**Hand-over after the visit: sealed liquid cooler for a one-processor pedestal server**

The customer builds pedestal servers with one LGA4677 processor. Air coolers no longer hold it at full load. They want a closed-loop liquid cooler, delivered filled, with a 360 mm radiator and three 120 mm fans. Volume is 10,000 a year.

**Duty**
- 350 W continuous, intake air up to 35 °C, processor lid below 75 °C.
- Five years without topping up. Transit at up to 60 °C, filled.
- Every loop proof-tested at 1.5 bar or more.

**Room**
- Radiator bay in the roof, above the processor: 440 x 132 mm, 65 mm deep with fans, hoses apart.
- At the processor: 140 x 90 mm, hoses and leads apart. The side panel is 80 mm from the lid, and the hoses must pass under it.
- Ports on block and radiator up to 300 mm apart.
- At most 2.5 kg filled, as the roof is thin sheet.

**Interfaces**
- Roof: holes 105 mm apart, repeated every 120 mm. M3 x 6 screws through 1.5 mm sheet.
- Processor package: 77.5 x 56.5 mm.
- Socket: four sprung studs, 106 x 60 mm apart. Neck 3.6 mm; head 5.8 x 1 mm, its underside 14.5 mm above the lid; then 4 mm of M4 thread. Each must be drawn up 1.5 mm, which takes 330 N. I measured these on a sample; the socket drawing is still to come.
- Fitters use a T30 driver set to 0.9 N m. The board stands upright, so the cooler must stay on the studs hands-off before tightening.
- Four-pin 12 V fan headers with speed control, 1 A each.

**Price:** factory cost of 90 euros or less.

**Our means:** assembly, leak testing, machining, sheet metal, welding and furnace brazing in house. The usual suppliers cover castings, mouldings, rubber, extrusions, pressings, springs, turned parts, sintered parts, motors, electronics and coatings.

# The design

**What the brief comes down to**

- Heat: at 1.5 l/min the coolant warms by 350 W / (0.025 kg/s x 3,900 J/kg K) = 3.6 K. A 10 K air rise needs 350 / (1.2 x 1,005 x 10) = 0.029 m³/s, about 61 CFM over three fans.
- Clamping: 4 x 330 = 1,320 N, held for years.
- Pressure: I test at 2 bar, above the 1.5 asked.

**Where the pump and the hoses go**

1. **The pump sits in the water block.** A separate pump needs a third hose, so six hose joints instead of four, and its own bracket. For five years without topping up, fewer joints win.

2. **The hoses leave through elbows at the block's end.** Barbs on top would need 41.5 (cover) + 2 (shoulder) + 11.5 (barb) + 22 (bend) + 6.2 (half a hose) = 83 mm, and the panel is at 80. The elbows' barbs start 25 mm above the lid. Each elbow swivels 30° either way, so the hose finds its own line.

**A radiator that a thin roof can carry**

3. **The core is brazed aluminium.** Its tubes and fins hold about 90 cm³ of metal. In copper at the same gauges they would add 90 x (8.9 - 2.7) = 560 g to an estimated 2.0 kg, and break the 2.5 kg limit. The block's plate stays copper, so the loop carries inhibited 25% glycol.

4. **Twelve flat tubes, 16 x 2 mm, in two passes.** A partition in the port tank sends coolant out through six tubes and back through six. One pass would put a port at each end and halve the speed in the tubes. Thirteen folded fin strips give 13 x 258 walls x 7.1 x 16 mm x 2 sides = 0.76 m².

5. **The tanks are sawn from extruded 6063 channel.** A die-cast tank would start to melt at brazing heat. Headers and caps lie on 0.5 mm ledges, so the furnace frame can hold them in place.

6. **The side rails carry both screw patterns.** Their 4 mm flanges give M3 1.3 diameters of thread. The core starts 5.5 mm in. The fan screws and the customer's M3 x 6 screws both reach 4.5 mm.

**Getting heat out of the copper**

7. **110 skived fins, 0.2 mm thick with 0.2 mm gaps, 3.5 mm high.** Coolant enters at both edges and leaves through a slot over the middle. Against flow straight across, that is half the speed over half the length, so about a quarter of the friction loss. A rubber jet plate, squeezed 0.25 mm onto the tips, closes the channels.

8. **No shaft passes a seal.** A plastic cup separates the wet magnet from the dry stator. The impeller runs on a graphite bush round a fixed ceramic shaft. At 3,000 rpm its 18 mm radius gives 5.7 m/s, or an ideal 0.32 bar; I count on about half, 0.15 bar.

9. **The housing is one PPS-GF40 moulding.** The price aim decides this: fins' room, volute, sockets and screw bosses come in one shot, where a metal housing would need milling from several sides. At 2 bar the plate pushes off with 0.2 x 50.5 x 59.5 = 600 N, or 75 N on each of eight screws.

**Holding 1,320 N without loading the plastic**

10. **A die-cast A380 frame takes the clamp load.** It runs from nut to metal seat, through the frame to feet on the middle 44 mm of the copper's sides. The pump housing is outside this path, so it cannot creep under it.

11. **The frame has ribs 13 mm high.** Each long side carries 330 x (53 - 11) = 13,900 N mm at its middle. A flat side, 6.9 x 5.5 mm, would see 13,900 / 35 = 400 MPa, and A380 yields at about 160. With the rib, after draft, it is 13,900 x 11.8 / 1,870 = 88 MPa.

12. **A wire latch at each stud holds the block hands-off.** It swings 30° until its hump stands past centre under the stud's head. The captive nuts float 4 mm; the studs lift them 2.5, so the plate lies on the lid before a nut turns.

**Air and power**

13. **Three 28 mm fans, each with its own lead.** At 0.5 A each, three on one header would draw 1.5 A against 1 A allowed. Motors are bought; frames and rotors are moulded to fit them.

**Making at 10,000 a year**

- Sawn from extrusion or tube: tanks, rails, flat tubes, cover, collars. Tank seats are milled.
- Stamped: headers, caps, partition, keeper, hub caps, badge.
- Turned: barbs and fill port, in brazeable 6063.
- Injection-moulded: housing, cup, impeller, elbows, shell, nut cages, fan frames, rotors. These need draft and even walls; one slide forms each elbow's whole spigot, so no seam crosses its ring.
- Compression-moulded EPDM: plate seal and jet plate. Die-cut: corner pads.
- Folded from clad foil: fin strips. Blanked, milled and skived: cold plate. Etched and soldered: driver board.
- Cold-headed: nuts. Bent: latch wires. Die-cast, drilled and tapped: frame.
- Bought: motors, stator, magnet, bush, shaft, rings, hoses, screws, plugs.

**Order of assembly**

1. Stack the core, add headers, partition, tanks, caps and ports; braze; drill and tap the rails; age, test, paint.
2. Crimp the hoses to the bare radiator and the loose elbows.
3. Fit washer, impeller, ring and cup to the housing, then stator and board.
4. Add jet plate, seal, cold plate and frame.
5. Plug in the elbows and screw on their keeper. Test with air at 2 bar, evacuate, dose 185 ml and plug, leaving 20 ml of air.
6. Fit nuts, latches and cages, then shell and cover.
7. Build the fans, screw them on and run the unit.

**Check against the brief**

| Target | Verdict |
|---|---|
| 350 W, lid below 75 °C | To be tested with 35 °C intake air; lid to air may take 40 K / 350 W = 0.114 K/W |
| Five years, no topping up | To be tested; hose permeation decides it |
| Transit at 60 °C | About 0.6 bar estimated (20 ml of air squeezed to 16, plus vapour), over the loop's 0.5 bar working pressure but below the 2 bar test. Open: the air cushion must grow, or the loop be rated for 0.6 bar at 60 °C; then to be tested |
| Proof test, 1.5 bar | Set at 2 bar; to be shown on first units |
| Bay 440 x 132 x 65 mm | Met: 397 x 120 x 57 over the screw heads |
| 140 x 90 mm at the processor | Met: 125 x 80 over the shut latches |
| 80 mm to the panel | Met with the hoses bent at 22 mm radius: 25 + 11.5 (barb) + 22 + 6.2 = 65 mm at least, about 67 as drawn |
| Ports 300 mm apart | Met: 400 mm hoses reach about 345 with a quarter bend at each end |
| 2.5 kg filled | About 2.0 estimated; to be weighed |
| Roof holes and screws | Met: 105 and 120 mm; screw ends 1.0 mm short of the core |
| Covers the package | Met in outline: 80 x 72 mm |
| Studs, 330 N each | Drawn up 4.2 (seat) + 2.3 (nut's recess) - 5.0 (top of stud's head) = 1.5 mm. Strength to be tested: 88 MPa at mid-rib, but a local peak of about 124 MPa estimated where the ribs run out, against a yield of 160 |
| T30, 0.9 N m | Socket fits; torque to be tested |
| Hands-off hold | To be tested on an upright board |
| 1 A a header | Met: fans 0.5 A, pump 4 W / 12 V = 0.33 A; all four leads have a PWM wire for speed control |
| 90 euros | Not costed; the one-shot housing and sawn tanks serve it, but a priced parts list is needed before tooling |

**Trade-offs and open points**

- The stud sizes come from a sample. The nuts' recess, the latches and the frame's height depend on them, so the socket drawing must be checked before tooling.
- A roof screw that reaches over 5 mm into the rail endangers the core. The rails need a label, "M3 x 6 only", which isn't in the model yet.
- The air cushion needs the radiator above the pump, as in this case.
- Copper and aluminium share one loop, so its life depends on the inhibitor. That it lasts five years isn't shown; filled loops must go through a hot corrosion test before release.
- Two plate screws lie over the package, and the countersinks of the other ten screws reach over its edge. The heads are sunk 0.4 mm, and the copper does not touch there.

design.py (build123d, millimetres) builds the pieces and their assembly, and ends with product, the parts list, where each made piece names the folder of its shop programs. Its other words: bodies: what moves as one, the first standing still; joins: how the copies of a body hold; joints: a tree, each at 0 in the pose drawn; holds_by: the pair that keeps a setting, or hand, or load; stops: copies that meet at the end of a range; cables: drawn only; order: each copy with the way it comes from, and how far; show: about six seconds of the product at work; stands: false if it is held, hung or bolted down; mounted: what a wall, door or bench holds; flexes: a piece that bends as the hinge; bends: pressed aside as the other moves; part_of: the larger machine; carries: the load of its use; yearly: how many are made in a year; spec: the ratings, loads, sizes and flows of such a product; tools: tool points with their payload. Part 1 of 2:

FILE: design.py
"""360 mm closed-loop liquid cooler for an LGA4677 server processor."""
from math import cos, radians, sin, sqrt, tan

from build123d import *


DRAFT = 0.6
CUT, ON = Mode.SUBTRACT, (Align.CENTER, Align.CENTER, Align.MIN)

# Radiator, 397 x 120 x 27: x along it, y from the fans' face to the back
RAD_H, RAD_T, CORE_L, LIFT = 120, 27, 364, 3
RETURN_L, PORT_L, TANK_WALL, TANK_R, CORNER_R = 13.5, 19.5, 2.5, 1.5, 1.2
HEADER_T, LID_T, LEDGE = 2.5, 3, 0.5  # headers and caps lie on ledges, in seats that are milled to size
PARTITION_TAB, PARTITION_GAP, TUBE_LEAD_IN = 10, 0.1, 0.7
TUBES, TUBE_W, TUBE_T, TUBE_WALL, TUBE_L = 12, 16, 2, 0.3, 372
FIN_T, FIN_PITCH, FIN_WALLS = 0.1, 1.4, 258  # 18 fins an inch
RAIL_T, RAIL_H, RAIL_FLANGE, BRAZE_GAP = 1.8, 12, 4, 0.08  # the flange is as thick as its M3 threads need
FIN_H = (RAD_H - 2 * RAIL_T - TUBES * TUBE_T) / (TUBES + 1)
TANK_IN, TUBE_PITCH = RAD_T - 2 * TANK_WALL, FIN_H + TUBE_T
HEADER = (TANK_IN + 2 * LEDGE - BRAZE_GAP, RAD_H - 2 * LID_T - BRAZE_GAP)
PORT_X, PORT_ZS, FILL_Z, SPIGOT_D = (HEADER_T + PORT_L - TANK_WALL) / 2, (88, 32), 9, 8
FILL_D, FILL_H, FILL_THREAD, FILL_SEAT_D, FILL_SEAT_H, FOIL_T = 11, 7, 5, 7.6, 0.75, 0.1
COOLANT_ML, AIR_ML = 185, 20  # the air cushion keeps the sealed loop under 0.5 bar up to 55 C

# Hoses and what they sit on
HOSE_D, HOSE_BORE, COLLAR_D, COLLAR_BORE, COLLAR_L = 12.4, 7, 14.2, 12, 11
BARB_ROOT, BARB_CREST, BARB_BORE, BARB_STEP, BARBS, SHOULDER_D, SHOULDER_T = 8, 8.8, 5.2, 3.2, 3, 13, 2
BARB_L, RIB_PITCH, RIB_DEEP = COLLAR_L + 0.5, 2.6, 0.25  # the ribs of the woven sleeve

# Fans, standard 120 with holes 105 apart: z from the radiator to the intake
FAN_PITCH, FAN_HOLES, FAN_W, FAN_T, FAN_BORE = 120, 105, 119.8, 28, 116
FAN_HOLE, PAD_HOLE, FAN_SEAT, WASHER = 4.6, 7.4, (7.2, 0.5), (7, 3.2, 0.5)  # holes 4.3 at their waist; each washer bears on a seat that rises through the pad
FAN_XS = (-FAN_PITCH, 0, FAN_PITCH)
FAN_SCREWS = [(i * FAN_HOLES / 2, j * FAN_HOLES / 2) for i in (-1, 1) for j in (-1, 1)]
RAIL_XS, RAIL_HOLE_Z = [x + i * FAN_HOLES / 2 for x in FAN_XS for i in (-1, 1)], (RAD_H - FAN_HOLES) / 2
FACET_DEEP, FLARE_R, PAD_R, PAD_EDGE, PAD_TIP, PAD_T, PAD_SINK = 0.6, 62, 63.5, 58, 29, 1, 1.5
REAR_FACET, FRONT_FACET, FRONT_FACET_LOW = [(-59, -2), (56, -2), (-33, 24)], [(-28, 26.5), (34, 6), (55, 26.5)], (33, 8.5)
SEAT_D, SEAT_T, STRUT_W, STRUT_H, MOTOR_SPIGOT, POST_H, MOTOR_Z, BELL_D = 41, 2, 3, 4, 8, 14, 7, 38
LEAD_D, LEAD_GRIP = 2.6, 2.3  # the leads, and the slots that pinch them where they leave
LEAD_GROOVE = (LEAD_GRIP, 2.8, 14)  # width, depth and inner radius
BLADES, BLADE_T, BLADE_AT, HUB_R, RING_R, RING_T, ROTOR_Z0, ROTOR_Z1, HUB_T = 7, 2.2, 20, 21.2, 56.8, 1.2, 5.5, 27, 2
BLADE_ROWS = [(20.2, -80, 38, 22), (29, -47, 36, 24), (38, -27, 35, 25.3), (47, -12, 34, 26), (56.4, 0, 34, 26.3)]  # radius, sweep, chord angle, nose height
BLADE_TAIL_Z, CAP_D, CAP_T, ROTOR_DRAFT = 8.2, 37, 0.5, 1
ROTOR_LEAN = (ROTOR_Z1 - ROTOR_Z0) * tan(radians(ROTOR_DRAFT))

# Water block, 118 x 80 x 41.5 to the cover's face: z from the processor, y toward the hoses
BLOCK = Location((142, -105, 53.5 + LIFT), (54.5, -44, -27))
PLATE_W, PLATE_L, PLATE_T, PLATE_R = 72, 80, 4.5, 3  # covers the LGA4677 package, 56.5 x 77.5
SKIVE_W, SKIVE_H, SKIVE_T, SKIVE_PITCH, SKIVES = 40, 3.5, 0.2, 0.4, 110
PLATE_SCREWS = [(i * 30, y) for i in (-1, 1) for y in (-24, 0, 24)] + [(0, -34), (0, 34)]
FRAME_SCREWS = [(i * 31, j * 12) for i in (-1, 1) for j in (-1, 1)]
PLATE_HOLE, FRAME_HOLE, HEAD_SUNK = 2.8, 3.4, 0.4  # no head may touch the processor
PLATE_SINK, FRAME_SINK = 5 + 2 * HEAD_SUNK, 6.7 + 2 * HEAD_SUNK
FRAME_W, FRAME_L, FRAME_T, FRAME_R, FRAME_CUT, WINDOW, CAST_DRAFT, PIN_DRAFT = 80, 118, 5.5, 1.5, 4.5, (66, 74.6, 14), 1, 3
FRAME_RIB, RIB_GAP, FRAME_LUG = (2.6, 13), 50, 6.4  # ribs against bending stand inside the shell
RIB_L, RIB_CORNER, RIB_SLOPE, RIB_BLEND = 82, 4, 45, 6  # each rib widens at its ends and runs out into the frame
FOOT_L, FOOT_H = 44, 0.5  # the frame presses the plate only along the middle of its sides
NOTCH_X, NOTCH_W, NOTCH_L, KEY_DIMPLE, FRAME_Z = 19.5, 4, 3.5, (-20.5, -51), PLATE_T + FOOT_H + FRAME_T
# For the LGA4677 socket's four sprung studs. Assumed: a neck of 3.6, a head of 5.8 x 1 from 4 above the frame, and on it 4 of M4 thread
STUD_X, STUD_Y, STUD_HOLE, STUD_LEAD_IN = 30, 53, 6.4, 1
STUDS = [(i * STUD_X, j * STUD_Y) for i, j in ((1, 1), (-1, 1), (-1, -1), (1, -1))]
CORNERS = [Location((x, y), (0, 0, 135 + 90 * k)) for k, (x, y) in enumerate(STUDS)]  # each with y along its diagonal, toward the middle
NUT_D, NUT_H, NUT_FLANGE, NUT_FLANGE_T, NUT_THREAD, T30 = 9, 10.8, 11, 1.2, 4, (5.6, 4.1, 3.5)
NUT_SEAT, SEAT_FLAT, NUT_FLOAT, NUT_RECESS = 4.2, 1.8, 4, 2.3  # a nut rides 2.5 up on its stud, and then draws it 1.5 into its recess
NUT_OUTLINE = [(STUD_HOLE / 2, NUT_RECESS), (STUD_HOLE / 2, 0), (NUT_FLANGE / 2, 0), (NUT_FLANGE / 2, NUT_FLANGE_T), (NUT_D / 2, NUT_FLANGE_T),
               (NUT_D / 2, NUT_H - 0.6), (NUT_D / 2 - 0.6, NUT_H)]
CAGE_W, CAGE_DIAGONAL, CAGE_LIP, CAGE_EAR, EAR_H = 14, 16, 1.4, 10.2, 4
CAGE_BORE_H = NUT_SEAT + NUT_FLANGE_T + NUT_FLOAT
CAGE_SCREWS = [(x - CAGE_EAR / sqrt(2) * x / STUD_X, y - CAGE_EAR / sqrt(2) * y / STUD_Y) for x, y in STUDS]
WIRE_D, WIRE_BEND, BAIL_X, BAIL_LEG, BAIL_R, BAIL_TILT = 1.2, 2.4, 9.5, 12, 5.7, 30
PIVOT, HUMP, HUMP_LEAN = 2.85, 3.6, 22  # the latch pivots beside its stud
CHEEK_YS, CHEEK_H, DETENT, DETENT_RAMP = (-2.8, 4.6), 7.5, 0.4, 35

# Pump
ROOM, ROOM_WALL, ROOM_LAND, FLANGE_T, BOSS_D, ROOM_Z, DECK_Z, SEAL_CORD, SEAL_GROOVE = (46, 55, 3), 2.6, 4.5, 2.8, 5.5, 12.5, 15, 1.6, (2.1, 1.2)
FIELD_L = (SKIVES - 1) * SKIVE_PITCH + SKIVE_T
JET_L, JET_T, JET_SLOT, DUCT_W, RIB_T, JET_SQUEEZE = 51, 1.5, (3.5, FIELD_L - 2 * SKIVE_T), 12, 2, 0.25
JET_Z = PLATE_T + SKIVE_H
PUMP, VOLUTE, VOLUTE_R, VOLUTE_WALL, CUTWATER_GAP, EYE_D = (-0.5, -3), (0.5, -3), 20.5, 4, 0.8, 10.5
CUP_Z, CUP_T, CUP_RIM, CUP_SPIGOT, CAN_D, CAN_WALL, CAN_Z = 23, 2.5, 3.6, 0.8, 20, 1.1, 33
CUP_RING, CUP_GROOVE, STATOR_R, STATOR_KEY = (44, 1.5), (2.05, 1.15), 18, 2
POLES, POLE_GAP, STACK_H, COIL_END = 6, 2, 4, 1.5
CUP_SCREWS = [(VOLUTE[0] + i * 19, VOLUTE[1] + j * 19) for i in (-1, 1) for j in (-1, 1)]
SHAFT_D, SHAFT_L, SHAFT_Z, BUSH_D, WASHER_T, BOSS_Z = 3, 23, 11.5, 6, 1, 32
BUSH_Z = (DECK_Z + WASHER_T, BOSS_Z - 0.5)
IMPELLER_R, VANES, VANE_Z, DISC_Z, DISC_T, MAGNET = 18, 7, 15.5, 20.5, 1.4, (16.4, 10, 6.5, 25)
MAGNET_KEY = (2, 1)
PORT_PITCH, PORT_Y, PORT_Z, SOCKET_L, PORT_RING, RING_SEAT_L = 26, 32.5, 18, 6.5, (8, 1.5), 3.8
GLAND_D, GLAND_L = 10.2, 1.6  # a step on each elbow fills the socket's lead-in, and keeps the ring on the straight part of its seat
PORTS = (-PORT_PITCH / 2, PORT_PITCH / 2)
INLET_WELL = (PORTS[0], 22.8)
ELBOW_D, ELBOW_REACH, ELBOW_RISE, ELBOW_FLANGE, SWIVEL = 9.6, 17.5, 5, (12.8, 2.3), 30
KEEPER, KEEPER_GAP, KEEPER_XS, KEEPER_HOLE, KEEPER_DROP = (51, 12.5, 1.5), 2.5, (-22, 0, 22), 2.5, 3.7
BOARD, BOARD_Z, BOARD_HOLE, BOARD_SCREWS = (46, 52, 1.2, 4), 33, 22, [(0, -21.3), (0, 21.3)]
BOARD_POSTS = [(PUMP[0] + x, PUMP[1] + y) for x, y in BOARD_SCREWS]
STATOR_PINS = [(16.75 * cos(radians(a)), 16.75 * sin(radians(a))) for a in (-45, -15, 15, 45)]
LEAD_PADS = [(-19.5, -19 + 3.6 * k) for k in range(4)]
PILOT, POST_Z, POSTS = 1.8, 27, [p for p in PLATE_SCREWS if p[1] == 0]

# Shell and cover
SHELL_W, SHELL_L, SHELL_R, SHELL_WALL, SHELL_Z0, SHELL_Z1, LEAD_Y = 75, 84, 3.5, 1.6, FRAME_Z + 0.4, 39.5, -13
LEAD_Z = FRAME_Z + FRAME_RIB[1] + LEAD_D / 2  # the pump's lead leaves over the frame's rib
COVER_W, COVER_L, COVER_T, COVER_R, COVER_BEVEL, COVER_HOLE = 73, 82, 2, 3, 0.6, 2.7
COVER_SCREWS = [(i * 33.3, j * 38) for i in (-1, 1) for j in (-1, 1)]
GROOVE_XS, GROOVE, STEP_X, STEP = [-26 + 3.3 * k for k in range(4)], (1.8, 0.4), -9.3, (4, 0.6)
BADGE, BADGE_AT = (41, 6.5, 0.4), (15.3, -24)

# Both hoses are 400 long. Each arches over the block's end (straight run from its elbow, corners on the block),
# then loops behind it (corners, straight run to its barb)
ARCH_R, LOOP_R = 22, 30
HOSE_RUNS = ((32, [(-5, 116, 65), (-4, 65, -14), (-4, 41, -12)], [(149, -119, 29), (193, -43, -11), (174, -55, 70)], 30),
             (28, [(19, 131, 91), (19, 68, -8), (17, 27, -21)], [(154, -127, 43), (175, -113, 6), (235, -61, 8)], 31))


def pins(spots, d, z0, z1, mode=Mode.ADD, draft=DRAFT):
    """Round bosses or cored holes, d across at z0 and narrowing toward z1."""
    with Locations([(x, y, z0) for x, y in spots]):
        Cone(d / 2, d / 2 - abs(z1 - z0) * tan(radians(draft)), abs(z1 - z0), rotation=(180 * (z1 < z0), 0, 0), align=ON, mode=mode)


def turned(profile):
    """A piece of revolution about z from its (radius, z) outline."""
    with BuildPart() as p:
        with BuildSketch(Plane.XZ):
            Polygon(*profile, align=None)
        revolve(axis=Axis.Z)
    return p.part


def sleeve(d, bore, length):
    return turned([(bore / 2, 0), (d / 2, 0), (d / 2, length), (bore / 2, length)])


def barb_outline(z):
    """A hose barb from its shoulder's face at z to its tip, as (radius, z): a blend, three ridges and a lead-in."""
    root, crest, first = BARB_ROOT / 2, BARB_CREST / 2, z + BARB_L - BARBS * BARB_STEP
    ridges = [p for k in range(BARBS) for p in ((root, first + k * BARB_STEP), (crest, first + k * BARB_STEP + 0.5))]
    return [(SHOULDER_D / 2, z - SHOULDER_T), (SHOULDER_D / 2, z), (root + 0.5, z), (root, z + 1), *ridges, (HOSE_BORE / 2 + 0.1, z + BARB_L)]


# Radiator

def make_flat_tube():
    with BuildPart() as p:
        with BuildSketch(Plane.YZ):
            SlotOverall(TUBE_W, TUBE_T)
            SlotOverall(TUBE_W - 2 * TUBE_WALL, TUBE_T - 2 * TUBE_WALL, mode=CUT)
        extrude(amount=TUBE_L / 2, both=True)
    return p.part


def make_fin_strip():
    def side(s):
        for k in range(FIN_WALLS - 1):
            inside = (k % 2 == 0) == (s > 0)
            z = FIN_H - FIN_T * inside if k % 2 == 0 else FIN_T * inside
            way = s * FIN_T / 2 * (-1) ** k
            yield from ((k * FIN_PITCH + way, z), ((k + 1) * FIN_PITCH - way, z))

    end = (FIN_WALLS - 1) * FIN_PITCH
    with BuildPart() as p:
        with BuildSketch(Plane.XZ):
            Polygon((FIN_T / 2, 0), *side(1), (end - FIN_T / 2, 0), (end + FIN_T / 2, 0), *list(side(-1))[::-1], (-FIN_T / 2, 0), align=None)
        extrude(amount=TUBE_W, dir=(0, 1, 0))
    return p.part


def flares(z):
    """The ridges that are pressed into a header at its slots, as they stand at z in its thickness."""
    out = BRAZE_GAP + 2 * (TUBE_LEAD_IN + z * tan(radians(45 / 2)))
    with BuildPart() as p:
        with BuildSketch(Plane.XY.offset(z)), GridLocations(0, TUBE_PITCH, 1, TUBES):
            SlotOverall(TUBE_W + out, TUBE_T + out)
        extrude(amount=TUBE_LEAD_IN, taper=45)
    return p.part


def make_header():
    """Each slot has a flared collar that leads its tube in"""
    with BuildPart() as p:
        Box(*HEADER, HEADER_T, align=ON)
        add(flares(HEADER_T))
        add(flares(0), mode=CUT)
        with BuildSketch(), GridLocations(0, TUBE_PITCH, 1, TUBES):
            SlotOverall(TUBE_W + BRAZE_GAP, TUBE_T + BRAZE_GAP)
        extrude(amount=HEADER_T + TUBE_LEAD_IN, mode=CUT)
    return p.part


def make_port_header():
    """One more slot keys the partition"""
    with BuildPart() as p:
        add(make_header())
        Box(PARTITION_TAB + BRAZE_GAP, HEADER_T + BRAZE_GAP, HEADER_T, align=ON, mode=CUT)
    return p.part


def tank_room(length, out=0):
    """The inside of a tank of that length, from its mouth at x = 0, and larger by out."""
    with BuildSketch() as s:
        Rectangle(length - TANK_WALL + out, TANK_IN + 2 * out, align=(Align.MIN, Align.CENTER))
        fillet(s.vertices().group_by(Axis.X)[-1], TANK_R + out)
    return s.sketch


def tank_section(length):
    with BuildSketch() as s:
        Rectangle(length, RAD_T, align=(Align.MIN, Align.CENTER))
        fillet(s.vertices().group_by(Axis.X)[-1], CORNER_R)
        add(tank_room(length), mode=CUT)
    return s.sketch


def tank_channel(length):
    with BuildPart() as p:
        extrude(tank_section(length), RAD_H)
        Box(HEADER_T, TANK_IN + 2 * LEDGE, RAD_H, align=(Align.MIN, Align.CENTER, Align.MIN), mode=CUT)
        for z in (0, RAD_H - LID_T):
            extrude(Pos(0, 0, z) * tank_room(length, LEDGE), LID_T, mode=CUT)
    return p.part


def make_return_tank():
    return tank_channel(RETURN_L)


def make_port_tank():
    with BuildPart() as p:
        add(tank_channel(PORT_L))
        with Locations(Plane.XZ.offset(RAD_T / 2)), Locations([(PORT_X, z) for z in (*PORT_ZS, FILL_Z)]):
            Hole(SPIGOT_D / 2, 2 * TANK_WALL)
    return p.part


def cap_outline(length):
    return tank_room(length, LEDGE - BRAZE_GAP / 2)


def make_return_cap():
    with BuildPart() as p:
        extrude(cap_outline(RETURN_L), LID_T)
    return p.part


def make_port_cap():
    with BuildPart() as p:
        extrude(cap_outline(PORT_L), LID_T)
    return p.part


def partition_outline():
    with BuildSketch() as s:
        add(tank_room(PORT_L, -PARTITION_GAP))
        Rectangle(2 * HEADER_T, RAD_T, mode=CUT)
        Rectangle(HEADER_T, PARTITION_TAB, align=(Align.MIN, Align.CENTER))
    return s.sketch


def make_partition():
    """Sends the coolant out through six tubes and back through six; its tab stands in the header"""
    with BuildPart() as p:
        extrude(partition_outline(), HEADER_T)
    return p.part


def rail_section():
    with BuildSketch() as s:
        Rectangle(RAD_T, RAIL_H, align=(Align.CENTER, Align.MIN))
        fillet(s.vertices().group_by(Axis.Y)[0], CORNER_R)
        with Locations((0, RAIL_T + RAIL_H)):
            RectangleRounded(RAD_T - 2 * RAIL_FLANGE, 2 * RAIL_H, 0.8, mode=CUT)
    return s.sketch


def make_side_rail():
    """Both flanges carry the 120 fan pattern, tapped M3: fans in front, the case behind. No screw may reach over 5 into it."""
    with BuildPart() as p:
        with BuildSketch(Plane.YZ):
            add(rail_section())
        extrude(amount=CORE_L / 2, both=True)
        with Locations(Plane.XZ), Locations([(x, RAIL_HOLE_Z) for x in RAIL_XS]):
            Hole(3 / 2)
    return p.part


def make_barb():
    bore, spigot = BARB_BORE / 2, (SPIGOT_D - BRAZE_GAP) / 2
    return turned([(bore, -TANK_WALL), (spigot, -TANK_WALL), (spigot, 0), *barb_outline(SHOULDER_T), (bore, SHOULDER_T + BARB_L)])


def make_fill_port():
    bore, spigot, seat = FILL_THREAD / 2, (SPIGOT_D - BRAZE_GAP) / 2, FILL_SEAT_D / 2
    return turned([(bore, -TANK_WALL), (spigot, -TANK_WALL), (spigot, 0), (FILL_D / 2, 0), (FILL_D / 2, FILL_H), (seat, FILL_H),
                   (seat, FILL_H - FILL_SEAT_H), (bore, FILL_H - FILL_SEAT_H)])


# Fans

def pad_outline(play=0):
    with BuildSketch() as s:
        with Locations((PAD_EDGE + play, PAD_EDGE + play)):
            Rectangle(PAD_EDGE - PAD_TIP + 2 * play, PAD_EDGE - PAD_TIP + 2 * play, align=Align.MAX)
        Circle(PAD_R - play, mode=CUT)
        fillet(s.vertices(), 0.6 + play)
    return s.sketch


def corner_core():
    """What is cored out of a frame's corner from behind, round its ribbed screw boss"""
    depth, hole = FAN_T - PAD_SINK - 2, FAN_HOLES / 2
    with BuildPart() as p:
        with BuildSketch(), Locations((PAD_EDGE, PAD_EDGE)):
            Rectangle(38, 38, align=Align.MAX)
        extrude(amount=depth, taper=DRAFT)
        pins([(0, 0)], FAN_BORE + 3.4, depth, 0, CUT)
        pins([(hole, hole)], FAN_HOLE + 3, depth, 0, CUT)
        with BuildSketch(Plane.XY.offset(depth)), Locations((hole, hole)):
            Rectangle(40, 1.7, rotation=45)
        extrude(amount=-depth, taper=DRAFT, mode=CUT)
    return p.part


def corner_flare():
    """The intake's bell mouth, which has room only toward the corners."""
    with BuildPart() as p:
        pins([(0, 0)], 2 * FLARE_R, FAN_T, FAN_T - 2, draft=68)
        Box(FAN_W - 2.2, FAN_W - 2.2, FAN_T, align=ON, mode=Mode.INTERSECT)
    return p.part


def side_facets():
    """The two sunk triangles on one side of a frame."""
    side = Plane((0, FAN_W / 2, 0), x_dir=(1, 0, 0), z_dir=(0, -1, 0))
    with BuildPart() as p:
        with BuildSketch(side):
            Polygon(*REAR_FACET, align=None)
        extrude(amount=FACET_DEEP, taper=35)
        with BuildSketch(side) as front:
            Polygon(*FRONT_FACET, align=None)
        loft([*front.sketch.faces(), Vertex(side.from_local_coords((*FRONT_FACET_LOW, FACET_DEEP + 0.1)))])
    return p.part

def make_fan_frame():
    lead_w, lead_h, lead_r = LEAD_GROOVE
    with BuildPart() as p:
        Box(FAN_W, FAN_W, FAN_T, align=ON)
        chamfer(p.edges().filter_by(Axis.Z) + p.edges().group_by(Axis.Z)[-1], 0.5)
        pins([(0, 0)], FAN_BORE + 0.6, FAN_T, 0, CUT)
        add(corner_flare(), mode=CUT)
        with BuildSketch(Plane.XY.offset(FAN_T)), PolarLocations(0, 4):
            add(pad_outline(0.15))
        extrude(amount=-PAD_SINK, mode=CUT)
        with PolarLocations(0, 4):
            add(corner_core(), mode=CUT)
            add(side_facets(), mode=CUT)
        pins(FAN_SCREWS, FAN_SEAT[0], FAN_T - PAD_SINK, FAN_T - PAD_SINK + FAN_SEAT[1])
        pins(FAN_SCREWS, FAN_HOLE, FAN_T, FAN_T / 2, CUT)
        pins(FAN_SCREWS, FAN_HOLE, 0, FAN_T / 2, CUT)
        # Motor seat on four struts; the lower one carries the lead
        pins([(0, 0)], SEAT_D, 0, SEAT_T)
        pins([(0, 0)], MOTOR_SPIGOT + 4, 0, POST_H)
        for angle, width in ((0, STRUT_W), (90, STRUT_W), (180, STRUT_W), (270, STRUT_W + lead_w)):
            with BuildSketch(), PolarLocations(lead_r - 3, 1, angle):
                Rectangle(FAN_BORE / 2 + 0.6 - lead_r + 3, width, align=(Align.MIN, Align.CENTER))
            extrude(amount=STRUT_H, taper=2)
        with Locations((0, -lead_r, 0)):
            Box(lead_w, FAN_W / 2, lead_h, align=(Align.CENTER, Align.MAX, Align.MIN), mode=CUT)
            Box(lead_w, 7, STRUT_H, align=(Align.CENTER, Align.MAX, Align.MIN), mode=CUT)
        Cylinder(MOTOR_SPIGOT / 2, POST_H, align=ON, mode=CUT)
    return p.part


def make_corner_pad():
    with BuildPart() as p:
        with BuildSketch():
            add(pad_outline())
            with Locations(FAN_SCREWS[-1]):
                Circle(PAD_HOLE / 2, mode=CUT)
        extrude(amount=PAD_T)
    return p.part


def blade_face():
    """The intake side of a blade: swept forward, and cambered toward its tail."""
    def spot(r, sweep, chord, nose, s):
        a = radians(BLADE_AT + sweep - chord * s)
        return r * cos(a), r * sin(a), nose - (nose - BLADE_TAIL_Z) * (0.6 * s + 0.4 * s * s)

    return Face.make_surface_from_array_of_points([[spot(*row, k / 4) for k in range(5)] for row in BLADE_ROWS])


def under_blade():
    """The room behind a blade, where hub and ring are drafted toward the back."""
    with BuildPart() as p:
        extrude(blade_face(), FAN_T, dir=(0, 0, -1))
        add(turned([(HUB_R - ROTOR_LEAN, ROTOR_Z0), (RING_R - RING_T + ROTOR_LEAN, ROTOR_Z0), (RING_R - RING_T, ROTOR_Z1), (HUB_R, ROTOR_Z1)]), mode=Mode.INTERSECT)
    return p.part


def make_fan_rotor():
    """Seven swept blades between the hub and a ring; none overlaps the next, so a two-part mould frees them."""
    centre = [(0, 0)]
    with BuildPart() as p:
        pins(centre, 2 * (RING_R + ROTOR_LEAN), ROTOR_Z0, ROTOR_Z1, draft=ROTOR_DRAFT)
        pins(centre, 2 * (RING_R - RING_T), ROTOR_Z1, ROTOR_Z0, CUT, ROTOR_DRAFT)
        pins(centre, 2 * (HUB_R + ROTOR_LEAN), ROTOR_Z0, ROTOR_Z1, draft=ROTOR_DRAFT)
        fillet(p.edges().group_by(Axis.Z)[-1].filter_by(GeomType.CIRCLE).sort_by(SortBy.RADIUS)[0], 2)
        pins(centre, BELL_D + 2 * ROTOR_LEAN, ROTOR_Z0, ROTOR_Z1 - HUB_T, CUT, ROTOR_DRAFT)
        blade = Solid.extrude(blade_face(), (0, 0, -BLADE_T))
        with PolarLocations(0, BLADES):
            add(under_blade(), mode=CUT)
            add(blade)
    return p.part


def make_hub_cap():
    with BuildPart() as p:
        Cylinder(CAP_D / 2, CAP_T, align=ON)
    return p.part


def make_fan_motor():
    """Tube, board and stator of the bought motor. The tube's knurl is 8.3 across, and is drawn as it sits in the frame"""
    tube, z = MOTOR_SPIGOT / 2 + 0.04, MOTOR_Z
    with BuildPart() as p:
        add(turned([(0, 0.5), (tube, 0.5), (tube, POST_H), (tube + 2.2, POST_H), (tube + 2.2, z), (18, z), (18, z + 1.2), (15, z + 1.2), (15, z + 14), (1.55, z + 14), (1.55, 2), (0, 2)]))
        with PolarLocations(tube, 24):
            Box(0.4, 0.4, POST_H / 2, rotation=(0, 0, 45), align=ON, mode=CUT)
    return p.part


def make_motor_bell():
    top, rim = ROTOR_Z1 - HUB_T, MOTOR_Z + 2
    return turned([(0, 2), (1.5, 2), (1.5, top - 2), (15.6, top - 2), (15.6, rim), (BELL_D / 2, rim), (BELL_D / 2, top), (0, top)])


# Water block

def make_cold_plate():
    with BuildPart() as p:
        with BuildSketch():
            RectangleRounded(PLATE_W, PLATE_L, PLATE_R)
        extrude(amount=PLATE_T)
        for spots, hole, sink in ((PLATE_SCREWS, PLATE_HOLE, PLATE_SINK), (FRAME_SCREWS, FRAME_HOLE, FRAME_SINK)):
            with Locations([Location(spot, (180, 0, 0)) for spot in spots]):
                CounterSinkHole(hole / 2, sink / 2, counter_sink_angle=90)
        with BuildSketch(Plane.XY.offset(PLATE_T)), GridLocations(0, SKIVE_PITCH, 1, SKIVES):
            Rectangle(SKIVE_W, SKIVE_T)
        extrude(amount=SKIVE_H)
    return p.part


def round_room(out):
    """Width, length and corner radius of an outline that runs round the fins' room."""
    return ROOM[0] + 2 * out, ROOM[1] + 2 * out, ROOM[2] + out


def make_plate_seal():
    with BuildPart() as p:
        with BuildSketch(mode=Mode.PRIVATE) as run:
            RectangleRounded(*round_room(ROOM_LAND / 2))
        with BuildSketch(Plane.XZ), Locations(((ROOM[0] + ROOM_LAND) / 2, 0)):
            Circle(SEAL_CORD / 2)
        sweep(path=run.wire())
    return p.part


def make_jet_plate():
    """Lies on the fin tips: coolant enters the fins at both edges and leaves by the slot; two feet shut the ends"""
    with BuildPart() as p:
        with BuildSketch():
            RectangleRounded(SKIVE_W, JET_L, 1)
        extrude(amount=JET_T)
        with BuildSketch(Plane.XY.offset(JET_T)):
            SlotOverall(JET_L - 2 * RIB_T - 0.2, DUCT_W - 0.2, rotation=90)
            SlotOverall(JET_L - 2 * RIB_T - 2.6, DUCT_W - 2.6, rotation=90, mode=CUT)
        extrude(amount=1)
        with BuildSketch():
            RectangleRounded(*JET_SLOT, 0.5)
        extrude(amount=JET_T, mode=CUT)
        with BuildSketch():
            RectangleRounded(SKIVE_W, JET_L, 1)
            Rectangle(SKIVE_W, FIELD_L + 2 * SKIVE_T, mode=CUT)
        extrude(amount=-SKIVE_H)
    return p.part


def port_bosses():
    """Sockets, screw bosses and pipes on the housing's deck."""
    def arch(spots, d):
        with Locations([(x, PORT_Z) for x in spots]):
            Circle(d / 2)
            Rectangle(d, PORT_Z - DECK_Z + 1, align=(Align.CENTER, Align.MAX))

    face = Plane.XZ.offset(-PORT_Y)
    with BuildPart() as p:
        with BuildSketch(face):
            arch(PORTS, 13.6)
            arch(KEEPER_XS, 5)
        extrude(amount=9)
        with BuildSketch(Plane.XY.offset(PLATE_T)), Locations((0, PORT_Y)):
            Rectangle(60, 18)
        extrude(amount=30, taper=DRAFT, mode=Mode.INTERSECT)
        for x, length in zip(PORTS, (15, 24)):
            with BuildSketch(face):
                arch([x], 9)
            extrude(amount=length)
        with Locations(face):
            pins([(x, PORT_Z) for x in KEEPER_XS], 4.6, 1, -KEEPER_GAP)
    return p.part


def port_pins():
    """The two sockets with their lead-ins, ring seats and passages, and the keeper's screw holes."""
    bore, cord = PORT_RING
    with BuildPart() as p:
        with Locations(Plane.XZ.offset(-PORT_Y)):
            for x, length in zip(PORTS, (12.6, 24)):
                pins([(x, PORT_Z)], bore + 2 * cord + 0.1, 0, 1.2, draft=20)
                pins([(x, PORT_Z)], bore + 1.6 * cord, 0, RING_SEAT_L)
                pins([(x, PORT_Z)], bore + 0.2, 0, SOCKET_L + 0.2)
                pins([(x, PORT_Z)], 5.7, 0, length)
            pins([(x, PORT_Z) for x in KEEPER_XS], PILOT + 0.1, -KEEPER_GAP, 6.2)
    return p.part


def volute():
    """The chamber widens all the way round, from a cutwater just past the outlet."""
    tip, heel = Vector(IMPELLER_R + CUTWATER_GAP, 0).rotate(Axis.Z, 56) + PUMP, Vector(-VOLUTE_R, 0) + VOLUTE
    mouth, rim = Vector(VOLUTE_R, 0).rotate(Axis.Z, 62) + VOLUTE, Plane.XY.offset(CUP_Z)
    with BuildPart() as p:
        with BuildSketch(rim):
            with BuildLine():
                ThreePointArc(heel, Vector(VOLUTE_R, 0) + VOLUTE, mouth)
                Line(mouth, tip)
                TangentArc(heel, tip, tangent=(0, 1))
            make_face()
        extrude(amount=DECK_Z - CUP_Z)
        draft(p.faces().sort_by(Axis.Z)[1:-1], rim, -DRAFT)
    return p.part


def make_pump_housing():
    """The fins' room below the deck, and above it the volute; it is moulded round the pump's shaft"""
    rib_z = JET_Z + JET_T - JET_SQUEEZE
    with BuildPart() as p:
        with BuildSketch(Plane.XY.offset(PLATE_T)):
            RectangleRounded(*round_room(ROOM_LAND))
        extrude(amount=FLANGE_T, taper=DRAFT)
        w, length, r = round_room(ROOM_WALL)
        with BuildSketch(Plane.XY.offset(PLATE_T)), Locations((0, (ROOM_LAND - ROOM_WALL) / 2 - 0.1)):
            RectangleRounded(w, length + ROOM_LAND - ROOM_WALL - 0.2, r)
        extrude(amount=DECK_Z - PLATE_T, taper=DRAFT)
        with BuildSketch(Plane.XY.offset(PLATE_T)):
            for x, y in PLATE_SCREWS:
                SlotCenterPoint((0.9 * x, y) if x else (x, 0.9 * y), (x, y), BOSS_D)
        extrude(amount=FLANGE_T, taper=DRAFT)
        for x, y in PLATE_SCREWS:
            with BuildSketch(Plane.XY.offset(PLATE_T)), Locations((x, y)):
                Circle(BOSS_D / 2 - 0.1)
                with Locations((-0.1 * x, 0) if x else (0, -0.1 * y)):
                    Rectangle(*((6, RIB_T) if x else (BOSS_D - 0.2, 0.2 * abs(y))))
            extrude(amount=DECK_Z - 1 - PLATE_T, taper=DRAFT)
        pins(POSTS, BOSS_D - 0.45, DECK_Z - 1, POST_Z)
        pins([VOLUTE], 2 * (VOLUTE_R + VOLUTE_WALL) + 0.2, DECK_Z, CUP_Z)
        with BuildSketch(Plane.XY.offset(DECK_Z - 1)), Locations(VOLUTE), PolarLocations(24.9, 4, 45):
            SlotOverall(9, 5)
        extrude(amount=CUP_Z - DECK_Z + 1, taper=DRAFT)
        add(port_bosses())
        with Locations([Location((x, PORT_Y, PORT_Z), (90, 0, 0)) for x in PORTS]):
            Cylinder(6.8, 2, align=ON)
        add(volute(), mode=CUT)
        pins([VOLUTE], 2 * VOLUTE_R + 0.1, CUP_Z, CUP_Z - CUP_SPIGOT - 0.1, CUT)
        with BuildSketch(Plane.XY.offset(CUP_Z)), Locations(VOLUTE):
            Circle(CUP_RING[0] / 2 + CUP_RING[1])
            Circle(CUP_RING[0] / 2 + CUP_RING[1] - CUP_GROOVE[0], mode=CUT)
        extrude(amount=-CUP_GROOVE[1], mode=CUT)
        # Underside: the fins' room, the seal's groove, and ribs that press the jet plate
        with BuildSketch(Plane.XY.offset(PLATE_T)):
            RectangleRounded(*ROOM)
        extrude(amount=ROOM_Z - PLATE_T, taper=DRAFT, mode=CUT)
        with BuildSketch(Plane.XY.offset(PLATE_T)):
            RectangleRounded(*round_room((ROOM_LAND + SEAL_GROOVE[0]) / 2))
            RectangleRounded(*round_room((ROOM_LAND - SEAL_GROOVE[0]) / 2), mode=CUT)
        extrude(amount=SEAL_GROOVE[1], mode=CUT)
        with BuildSketch(Plane.XY.offset(ROOM_Z)):
            SlotOverall(JET_L, DUCT_W + 2 * RIB_T, rotation=90)
            with GridLocations(SKIVE_W - 7, 0, 2, 1):
                SlotOverall(32, RIB_T, rotation=90)
        extrude(amount=rib_z - ROOM_Z, taper=DRAFT)
        with BuildSketch(Plane.XY.offset(rib_z)):
            SlotOverall(JET_L - 2 * RIB_T, DUCT_W, rotation=90)
        extrude(amount=ROOM_Z - rib_z, taper=DRAFT, mode=CUT)
        # The pump's eye, with three spokes to the shaft's hub
        with BuildSketch(Plane.XY.offset(ROOM_Z)), Locations(PUMP):
            Circle(EYE_D / 2)
            with PolarLocations(EYE_D / 2, 3, 90):
                Rectangle(EYE_D, 1.4, mode=CUT)
        extrude(amount=DECK_Z - ROOM_Z, mode=CUT)
        pins([PUMP], 6, DECK_Z, SHAFT_Z - 1.1)
        add(make_pump_shaft(), mode=CUT)
        pins([INLET_WELL], 5.3, ROOM_Z, PORT_Z, CUT)
        add(port_pins(), mode=CUT)
        pins(PLATE_SCREWS, 2.15, PLATE_T, PLATE_T + 7, CUT)
        pins(CUP_SCREWS, PILOT + 0.1, CUP_Z, CUP_Z - 7.6, CUT)
        pins(POSTS, PILOT + 0.1, POST_Z, POST_Z - 8.2, CUT)
    return p.part


def make_pump_shaft():
    """Bought; a notch keys it in the housing, and its pointed end leads washer, bush and cup on"""
    with BuildPart() as p:
        with Locations((*PUMP, SHAFT_Z)):
            Cylinder(SHAFT_D / 2, SHAFT_L, align=ON)
            with Locations((SHAFT_D / 2, 0, 1.6)):
                Box(1, SHAFT_D, 1.5, mode=CUT)
        chamfer(p.edges().sort_by(Axis.Z)[-1], 0.5)
    return p.part


def make_rotor_cup():
    """Shuts the volute with a stiff rim and steadies the shaft's end; its thin can keeps the stator dry, and a rib keys it"""
    top, shaft_end = CUP_Z + CUP_T, SHAFT_Z + SHAFT_L + 0.3
    with BuildPart() as p:
        with BuildSketch(Plane.XY.offset(CUP_Z)), Locations(VOLUTE):
            Circle(VOLUTE_R + VOLUTE_WALL + 1)
            with PolarLocations(25, 4, 45):
                SlotOverall(11, 7.5)
        extrude(amount=CUP_RIM, taper=DRAFT)
        pins([PUMP], 2 * STATOR_R + 1, CUP_Z + CUP_RIM, top, CUT)
        pins([VOLUTE], 2 * VOLUTE_R - 0.1, CUP_Z, CUP_Z - CUP_SPIGOT)
        pins([PUMP], 2 * IMPELLER_R + 1, CUP_Z - CUP_SPIGOT, CUP_Z, CUT)
        pins([PUMP], CAN_D, top, CAN_Z + CAN_WALL)
        pins([PUMP], CAN_D - 2 * CAN_WALL, CUP_Z, CAN_Z, CUT)
        pins([PUMP], 6, CAN_Z, shaft_end + 1.2)
        pins([PUMP], 6, CAN_Z, BOSS_Z)
        pins([PUMP], SHAFT_D + 0.15, BOSS_Z, shaft_end, CUT)
        pins([PUMP], SHAFT_D + 0.9, BOSS_Z, BOSS_Z + 1, CUT, 30)
        with BuildSketch(Plane.XY.offset(top)), Locations((PUMP[0] - STATOR_R + 0.9, PUMP[1])):
            Rectangle(3, STATOR_KEY - 0.1, align=(Align.MAX, Align.CENTER))
        extrude(amount=4.5, taper=DRAFT)
        pins(BOARD_POSTS, 4.8, top, BOARD_Z)
        pins(BOARD_POSTS, PILOT + 0.1, BOARD_Z, top + 0.5, CUT)
        pins(CUP_SCREWS, 2.5, CUP_Z + CUP_RIM, CUP_Z, CUT)
    return p.part


def make_impeller():
    """Open impeller with backward vanes, whose hub carries the magnet on two keys"""
    _, seat, length, z = MAGNET
    with BuildPart() as p:
        with BuildSketch(Plane.XY.offset(DISC_Z)), PolarLocations(0, VANES):
            SlotArc(Edge.make_three_point_arc((6.5, 0), (11.2, -4.8), (11.2, -13)), 1.4)
        extrude(amount=VANE_Z - DISC_Z, taper=DRAFT)
        with Locations((0, 0, DISC_Z)):
            Cylinder(IMPELLER_R, DISC_T, align=ON)
        pins([(0, 0)], seat + 2, DISC_Z, z)
        pins([(0, 0)], seat - 0.15, z, z + length)
        with Locations((0, 0, z)):
            Box(seat + 1.5, *MAGNET_KEY, align=ON)
        Cylinder(BUSH_D / 2, z + length, align=ON, mode=CUT)
    return p.part


def make_magnet():
    d, bore, length, _ = MAGNET
    with BuildPart() as p:
        add(sleeve(d, bore, length))
        Box(d, *(size + 0.3 for size in MAGNET_KEY), align=ON, mode=CUT)
    return p.part


def make_bush():
    """Runs wet between the thrust washer and the cup's boss"""
    return turned([(r / 2, z) for r, z in ((SHAFT_D + 0.06, BUSH_Z[0]), (BUSH_D, BUSH_Z[0]), (BUSH_D, BUSH_Z[1]), (SHAFT_D + 0.06, BUSH_Z[1]))])


def make_stator():
    """Bought, wound: six poles with open slots between their shoes, a keyway and four pins"""
    with BuildPart() as p:
        with BuildSketch(Plane.XY.offset(COIL_END)):
            Circle(STATOR_R)
            Circle(15.5, mode=CUT)
            Circle(CAN_D / 2 + 1)
            with PolarLocations(CAN_D / 2, POLES, 180 / POLES):
                Rectangle(4, POLE_GAP, mode=CUT)
            with PolarLocations(13, POLES):
                Rectangle(6, 3)
            Circle(CAN_D / 2 + 0.1, mode=CUT)
            with Locations((-STATOR_R, 0)):
                Rectangle(2, STATOR_KEY, mode=CUT)
        extrude(amount=STACK_H)
        with PolarLocations(13.2, POLES):
            Box(4, 7, STACK_H + 2 * COIL_END, align=ON)
        with Locations([(x, y, 5) for x, y in STATOR_PINS]):
            Cylinder(0.4, 4.6, align=ON)
    return p.part


def make_driver_board():
    w, length, t, r = BOARD
    with BuildPart() as p:
        with BuildSketch():
            RectangleRounded(w, length, r)
            for spots, d in (([(0, 0)], BOARD_HOLE), (BOARD_SCREWS, 2.4), (STATOR_PINS, 1), (LEAD_PADS, 0.6)):
                with Locations(spots):
                    Circle(d / 2, mode=CUT)
        extrude(amount=t)
    return p.part


def elbow_riser():
    """The bore of an elbow's barb."""
    with BuildPart() as p:
        pins([(0, ELBOW_REACH)], BARB_BORE + 0.4, ELBOW_RISE + SHOULDER_T + BARB_L, -2.8)
    return p.part


def make_elbow():
    """Plugs into the housing along -y and swivels there on its ring, with its flange behind the keeper."""
    face, corner = Plane.XZ, (0, ELBOW_REACH)
    with BuildPart() as p:
        with BuildSketch(face):
            Circle(ELBOW_FLANGE[0] / 2)
        extrude(amount=-ELBOW_FLANGE[1])
        with BuildSketch(face):
            Circle(ELBOW_D / 2)
        extrude(amount=-ELBOW_REACH)
        with Locations(corner):
            add(turned([(0, -ELBOW_D / 2 - 0.2), (ELBOW_D / 2 - 2, -ELBOW_D / 2 - 0.2), (ELBOW_D / 2 + 0.2, -2.5), (ELBOW_D / 2 + 0.2, ELBOW_RISE),
                        *barb_outline(ELBOW_RISE + SHOULDER_T), (0, ELBOW_RISE + SHOULDER_T + BARB_L)]))
        with Locations(face):
            pins([(0, 0)], GLAND_D, 0, GLAND_L)
            pins([(0, 0)], PORT_RING[0] + 0.04, 0, SOCKET_L - 1)
            pins([(0, 0)], PORT_RING[0] - 0.1, SOCKET_L - 1, SOCKET_L, draft=20)
            pins([(0, 0)], BARB_BORE + 0.3, SOCKET_L, -ELBOW_REACH, CUT)
        add(elbow_riser(), mode=CUT)
    return p.part


def keeper_outline():
    w, h, _ = KEEPER
    with BuildSketch() as s:
        with Locations((0, -KEEPER_DROP)):
            Rectangle(w, h, align=(Align.CENTER, Align.MIN))
        with Locations([(x, -h / 2) for x in PORTS]):
            SlotCenterToCenter(h, ELBOW_D + 0.3, rotation=90, mode=CUT)
        fillet([v for v in s.vertices() if abs(v.Y) > 1], 1)
    return s.sketch


def make_elbow_keeper():
    """A double fork that holds both elbows in and lets them turn"""
    with BuildPart() as p:
        with BuildSketch():
            add(keeper_outline())
            with Locations([(x, 0) for x in KEEPER_XS]):
                Circle(KEEPER_HOLE / 2, mode=CUT)
        extrude(amount=KEEPER[2])
    return p.part


def frame_outline():
    """With notches for the processor carrier's catches, and two keying corners."""
    with BuildSketch() as s:
        Rectangle(FRAME_W, FRAME_L)
        chamfer([v for v in s.vertices() if v.X * v.Y > 0], FRAME_CUT)
        with GridLocations(2 * NOTCH_X, FRAME_L, 2, 2):
            Rectangle(NOTCH_W, 2 * NOTCH_L, mode=CUT)
        fillet(s.vertices(), FRAME_R)
    return s.sketch


def rib_run_outs():
    """What is taken off both ends of the ribs, seen from the side: a slope, and a blend into the frame's face."""
    rib_h, toe = FRAME_RIB[1], RIB_L / 2 - RIB_BLEND * tan(radians(RIB_SLOPE / 2))
    with BuildSketch() as s:
        Polygon((toe, 0), (FRAME_L / 2, 0), (FRAME_L / 2, rib_h), (toe - rib_h / tan(radians(RIB_SLOPE)), rib_h), align=None)
        fillet(s.vertices().sort_by_distance((toe, 0))[0], RIB_BLEND)
        mirror(about=Plane.YZ)
    return s.sketch

def frame_casting():
    """Two ribs carry the nuts' pull to the feet; each nut bears on a metal seat, whose flat leaves room for the latch."""
    (rib_t, rib_h), top = FRAME_RIB, FOOT_H + FRAME_T
    with BuildPart() as p:
        with BuildSketch(Plane.XY.offset(FOOT_H)):
            add(frame_outline())
        extrude(amount=FRAME_T)
        draft(p.faces().sort_by(Axis.Z)[1:-1], Plane.XY.offset(FOOT_H), CAST_DRAFT)
        with BuildSketch(Plane.XY.offset(top)):
            RectangleRounded(WINDOW[0] + 2 * rib_t, RIB_L, RIB_CORNER)
        extrude(amount=rib_h, taper=CAST_DRAFT)
        fillet(p.faces().filter_by(Plane.XY).sort_by(Axis.Z)[1].inner_wires()[0].edges(), 0.6)
        with BuildSketch(Plane.YZ), Locations((0, top)):
            add(rib_run_outs())
        extrude(amount=FRAME_W, both=True, mode=CUT)
        with BuildSketch(Plane.XZ), Locations((0, top)):
            Trapezoid(RIB_GAP + rib_h * 2 / tan(radians(70)), rib_h, 70, rotation=180, align=(Align.CENTER, Align.MAX))
        extrude(amount=FRAME_L, both=True, mode=CUT)
        with BuildSketch(Plane.XY.offset(FOOT_H)):
            RectangleRounded(*WINDOW)
        extrude(amount=FRAME_T + rib_h, taper=-CAST_DRAFT, mode=CUT)
        with BuildSketch(Plane.XY.offset(FOOT_H)):
            for x, y in FRAME_SCREWS:
                SlotCenterPoint((1.05 * x, y), (x, y), FRAME_LUG)
        extrude(amount=FRAME_T, taper=CAST_DRAFT)
        with BuildSketch(Plane.XY):
            add(p.faces().sort_by(Axis.Z)[0].moved(Pos(0, 0, -FOOT_H)))
            Rectangle(PLATE_W, FOOT_L, mode=Mode.INTERSECT)
        extrude(amount=FOOT_H)
        with BuildSketch(Plane.XY.offset(top)), Locations(CORNERS):
            Circle(NUT_FLANGE / 2 + 0.1)
            with Locations((0, SEAT_FLAT)):
                Rectangle(CAGE_W, CAGE_W / 2, align=(Align.CENTER, Align.MIN), mode=CUT)
        extrude(amount=NUT_SEAT, taper=CAST_DRAFT)
        pins(STUDS, STUD_HOLE + 2 * (top + NUT_SEAT - FOOT_H - STUD_LEAD_IN) * tan(radians(PIN_DRAFT)), top + NUT_SEAT, FOOT_H, CUT, PIN_DRAFT)
        pins(STUDS, STUD_HOLE + 2 * STUD_LEAD_IN, FOOT_H, FOOT_H + 2 * STUD_LEAD_IN, CUT, 45)
        pins([KEY_DIMPLE], 4, top, top - 1, CUT, 10)
    return p.part


def make_mounting_frame():
    with BuildPart() as p:
        add(frame_casting())
        for spots, d in ((FRAME_SCREWS, 3), (CAGE_SCREWS, 2)):
            with Locations(spots):
                Hole(d / 2)
    return p.part


def cheek_recess():
    """Where one leg of the bail swings: a wall stops it at each end, and a ridge between them keeps it open or shut."""
    r, floor = WIRE_D / 2, BAIL_X - WIRE_D / 2
    swing = Plane((floor, PIVOT, r), x_dir=(0, 1, 0), z_dir=(1, 0, 0))
    with BuildSketch() as fan:
        Polygon((0, 0), (0, BAIL_LEG), Vector(0, BAIL_LEG).rotate(Axis.Z, BAIL_TILT), align=None)
    with BuildPart() as p:
        extrude(swing * offset(fan.sketch, r), WIRE_BEND)
        extrude(swing * offset(fan.sketch, -r * tan(radians(DETENT_RAMP / 2))), DETENT, taper=90 - DETENT_RAMP, mode=CUT)
        with Locations(swing.offset(r - WIRE_BEND)):
            Cylinder(WIRE_BEND + 0.2, 2 * WIRE_BEND, align=ON)
    return p.part


def make_nut_cage():
    """A hood that the nut's seat locates: the nut floats under its lip, and the latch wire turns in a groove below."""
    with BuildPart() as p:
        with BuildSketch():
            Rectangle(CAGE_W, CAGE_W, rotation=45)
            Rectangle(CAGE_DIAGONAL, CAGE_DIAGONAL, mode=Mode.INTERSECT)
        extrude(amount=CAGE_BORE_H + CAGE_LIP, taper=DRAFT)
        with BuildSketch(), Locations((0, sum(CHEEK_YS) / 2)):
            Rectangle(2 * BAIL_X + 0.6, CHEEK_YS[1] - CHEEK_YS[0])
        extrude(amount=CHEEK_H, taper=DRAFT)
        with BuildSketch(), Locations((0, CAGE_EAR - 2)):
            SlotCenterToCenter(4, 4.8, rotation=90)
        extrude(amount=EAR_H, taper=DRAFT)
        pins([(0, 0)], NUT_FLANGE + 0.5, 0, CAGE_BORE_H, CUT)
        pins([(0, 0)], NUT_D + 0.4, CAGE_BORE_H + CAGE_LIP, CAGE_BORE_H, CUT)
        pins([(0, CAGE_EAR)], 2.4, 0, EAR_H, CUT)
        with Locations((0, PIVOT)):
            Box(2 * CAGE_W, WIRE_D + 0.1, WIRE_D + 0.1, align=ON, mode=CUT)
        recess = cheek_recess()
        add([recess, recess.mirror(Plane.YZ)], mode=CUT)
    return p.part


def six_lobes():
    """The T30 socket's outline."""
    points, roots, _ = T30
    return [((r := (points + roots + (points - roots) * cos(radians(6 * a))) / 4) * cos(radians(a)), r * sin(radians(a))) for a in range(0, 360, 10)]


def make_socket_nut():
    with BuildPart() as p:
        add(turned([(NUT_THREAD / 2, NUT_RECESS), *NUT_OUTLINE, (NUT_THREAD / 2, NUT_H)]))
        with BuildSketch(Plane.XY.offset(NUT_H)):
            with BuildLine():
                Spline(*six_lobes(), periodic=True)
            make_face()
        extrude(amount=-T30[2], mode=CUT)
    return p.part


def latch_corners():
    """The wire's corners and bend radii: a stub, the bail, and a hump that stands past centre under the stud's head, so that a pull shuts it."""
    y, z, apex = HUMP * sin(radians(HUMP_LEAN)), HUMP * cos(radians(HUMP_LEAN)), BAIL_LEG + BAIL_X / tan(radians(30))
    corners = [(-HUMP - 1.8, 0, 0), (-BAIL_X, 0, 0), (-BAIL_X, 0, BAIL_LEG), (0, 0, apex), (BAIL_X, 0, BAIL_LEG), (BAIL_X, 0, 0), (HUMP, 0, 0), (0, y, z), (-HUMP, 0, 0)]
    return corners, [BAIL_R if c[2] == apex else WIRE_BEND for c in corners[1:-1]]


def make_latch_wire():
    corners, radii = latch_corners()
    with BuildPart() as p:
        with BuildLine():
            FilletPolyline(*corners, radius=radii)
        with BuildSketch(Plane.YZ.offset(corners[0][0])):
            Circle(WIRE_D / 2)
        sweep()
    return p.part


def shell_body():
    with BuildPart() as p:
        with BuildSketch(Plane.XY.offset(SHELL_Z0)):
            RectangleRounded(SHELL_W, SHELL_L, SHELL_R)
        extrude(amount=SHELL_Z1 - SHELL_Z0, taper=1)
    return p.part


def make_shell():
    roof = SHELL_Z1 - SHELL_WALL
    with BuildPart() as p:
        add(shell_body())
        pins([(0, SHELL_L / 2 + 2.5)], 8, SHELL_Z0, SHELL_Z0 + 1.5)
        with BuildSketch(Plane.XY.offset(SHELL_Z0)):
            RectangleRounded(SHELL_W - 2 * SHELL_WALL, SHELL_L - 2 * SHELL_WALL, SHELL_R - SHELL_WALL)
        extrude(amount=roof - SHELL_Z0, taper=1, mode=CUT)
        pins(COVER_SCREWS, 5.8, roof, SHELL_Z1 - 8.2)
        pins(COVER_SCREWS, 2.1, SHELL_Z1, SHELL_Z1 - 6.8, CUT)
        # Two wells that are screwed to the housing's posts
        pins(POSTS, 7.8, roof, POST_Z)
        pins(POSTS, 5.2, SHELL_Z1, POST_Z + 2, CUT)
        pins(POSTS, 2.5, POST_Z + 2, POST_Z, CUT)
        # Arches over the elbows, and a slot that grips the lead and leads it down
        for plane, spots, w, z in ((Plane.XZ.offset(-SHELL_L / 2), PORTS, ELBOW_D + 0.6, PORT_Z), (Plane.YZ.offset(-SHELL_W / 2), [LEAD_Y], LEAD_GRIP, LEAD_Z)):
            with BuildSketch(plane), Locations([(x, z) for x in spots]):
                Circle(w / 2)
                Trapezoid(w + 2 * (z - SHELL_Z0) * tan(radians(3)), z - SHELL_Z0, 87, align=(Align.CENTER, Align.MAX))
            extrude(amount=2 * SHELL_WALL, mode=CUT)
    return p.part


def cover_section(width=COVER_W):
    """Four grooves and a step run along the extruded cover."""
    grooves = [(x + i * GROOVE[0] / 2, COVER_T - GROOVE[1] * (i == 0)) for x in GROOVE_XS for i in (-1, 0, 1)]
    step = [(STEP_X - STEP[0], COVER_T), (STEP_X, COVER_T - STEP[1]), (STEP_X + STEP[1] / 2, COVER_T)]
    return [(width / 2, COVER_T), (width / 2, 0), (-width / 2, 0), (-width / 2, COVER_T), *grooves, *step]


def make_cover():
    with BuildPart() as p:
        with BuildSketch():
            RectangleRounded(COVER_W, COVER_L, COVER_R)
        extrude(amount=COVER_T)
        chamfer(p.edges().group_by(Axis.Z)[-1], COVER_BEVEL)
        with BuildSketch(Plane.XZ):
            Polygon(*cover_section(), align=None)
        extrude(amount=COVER_L, both=True, mode=Mode.INTERSECT)
        with Locations(COVER_SCREWS):
            Hole(COVER_HOLE / 2)
    return p.part


def make_badge():
    with BuildPart() as p:
        with BuildSketch():
            RectangleRounded(*BADGE[:2], 0.4)
        extrude(amount=BADGE[2])
    return p.part


# Hoses and bought parts

RADIATOR = Pos(0, RAD_T / 2, LIFT)
PORT_TANK, RETURN_TANK = RADIATOR * Pos(CORE_L / 2, 0, 0), RADIATOR * Location((-CORE_L / 2, 0, 0), (0, 0, 180))
*BARB_PLACES, FILL = [PORT_TANK * Location((PORT_X, -RAD_T / 2 - FOIL_T, z), (90, 0, 0)) for z in (*PORT_ZS, FILL_Z)]
ELBOWS = [BLOCK * Pos(x, PORT_Y, PORT_Z) for x in PORTS]
HOSE_ENDS = [(elbow * Pos(0, ELBOW_REACH, ELBOW_RISE + SHOULDER_T), barb * Pos(0, 0, SHOULDER_T)) for elbow, barb in zip(ELBOWS, BARB_PLACES)]


def spot(place, x=0, y=0, z=0):
    return (place * Pos(x, y, z)).position


def way(place, x=0, y=0, z=0):
    return spot(place, x, y, z) - place.position


def make_hose(k):
    (start, end), (rise, arch, loop, reach) = HOSE_ENDS[k], HOSE_RUNS[k]
    corners = [spot(start, z=rise), *[spot(BLOCK, *corner) for corner in arch], *map(Vector, loop), spot(end, z=reach)]
    with BuildLine() as line:
        FilletPolyline(start.position, *corners, end.position, radius=[ARCH_R] * 2 + [LOOP_R] * (len(corners) - 2))
    run = line.wire()
    steps = 2 * round(run.length / RIB_PITCH)
    stations = [(run @ (i / steps), run % (i / steps), i % 2 * (BARB_L < run.length * i / steps < run.length - BARB_L)) for i in range(steps + 1)]
    rings, across = [], way(start, x=1)
    for at, heading, hollow in stations:
        across -= heading * across.dot(heading)
        rings.append(Wire.make_circle(HOSE_D / 2 - hollow * RIB_DEEP, Plane(at, across, heading)))
    with BuildPart() as p:
        add(Solid.make_loft(rings, ruled=True))
        with BuildSketch(Plane(start)):
            Circle(HOSE_BORE / 2)
        sweep(path=run, mode=CUT)
    return p.part


def make_collar():
    return sleeve(COLLAR_D, COLLAR_BORE, COLLAR_L)


def o_ring(bore, cord):
    with BuildPart() as p:
        Torus((bore + cord) / 2, cord / 2)
    return p.part
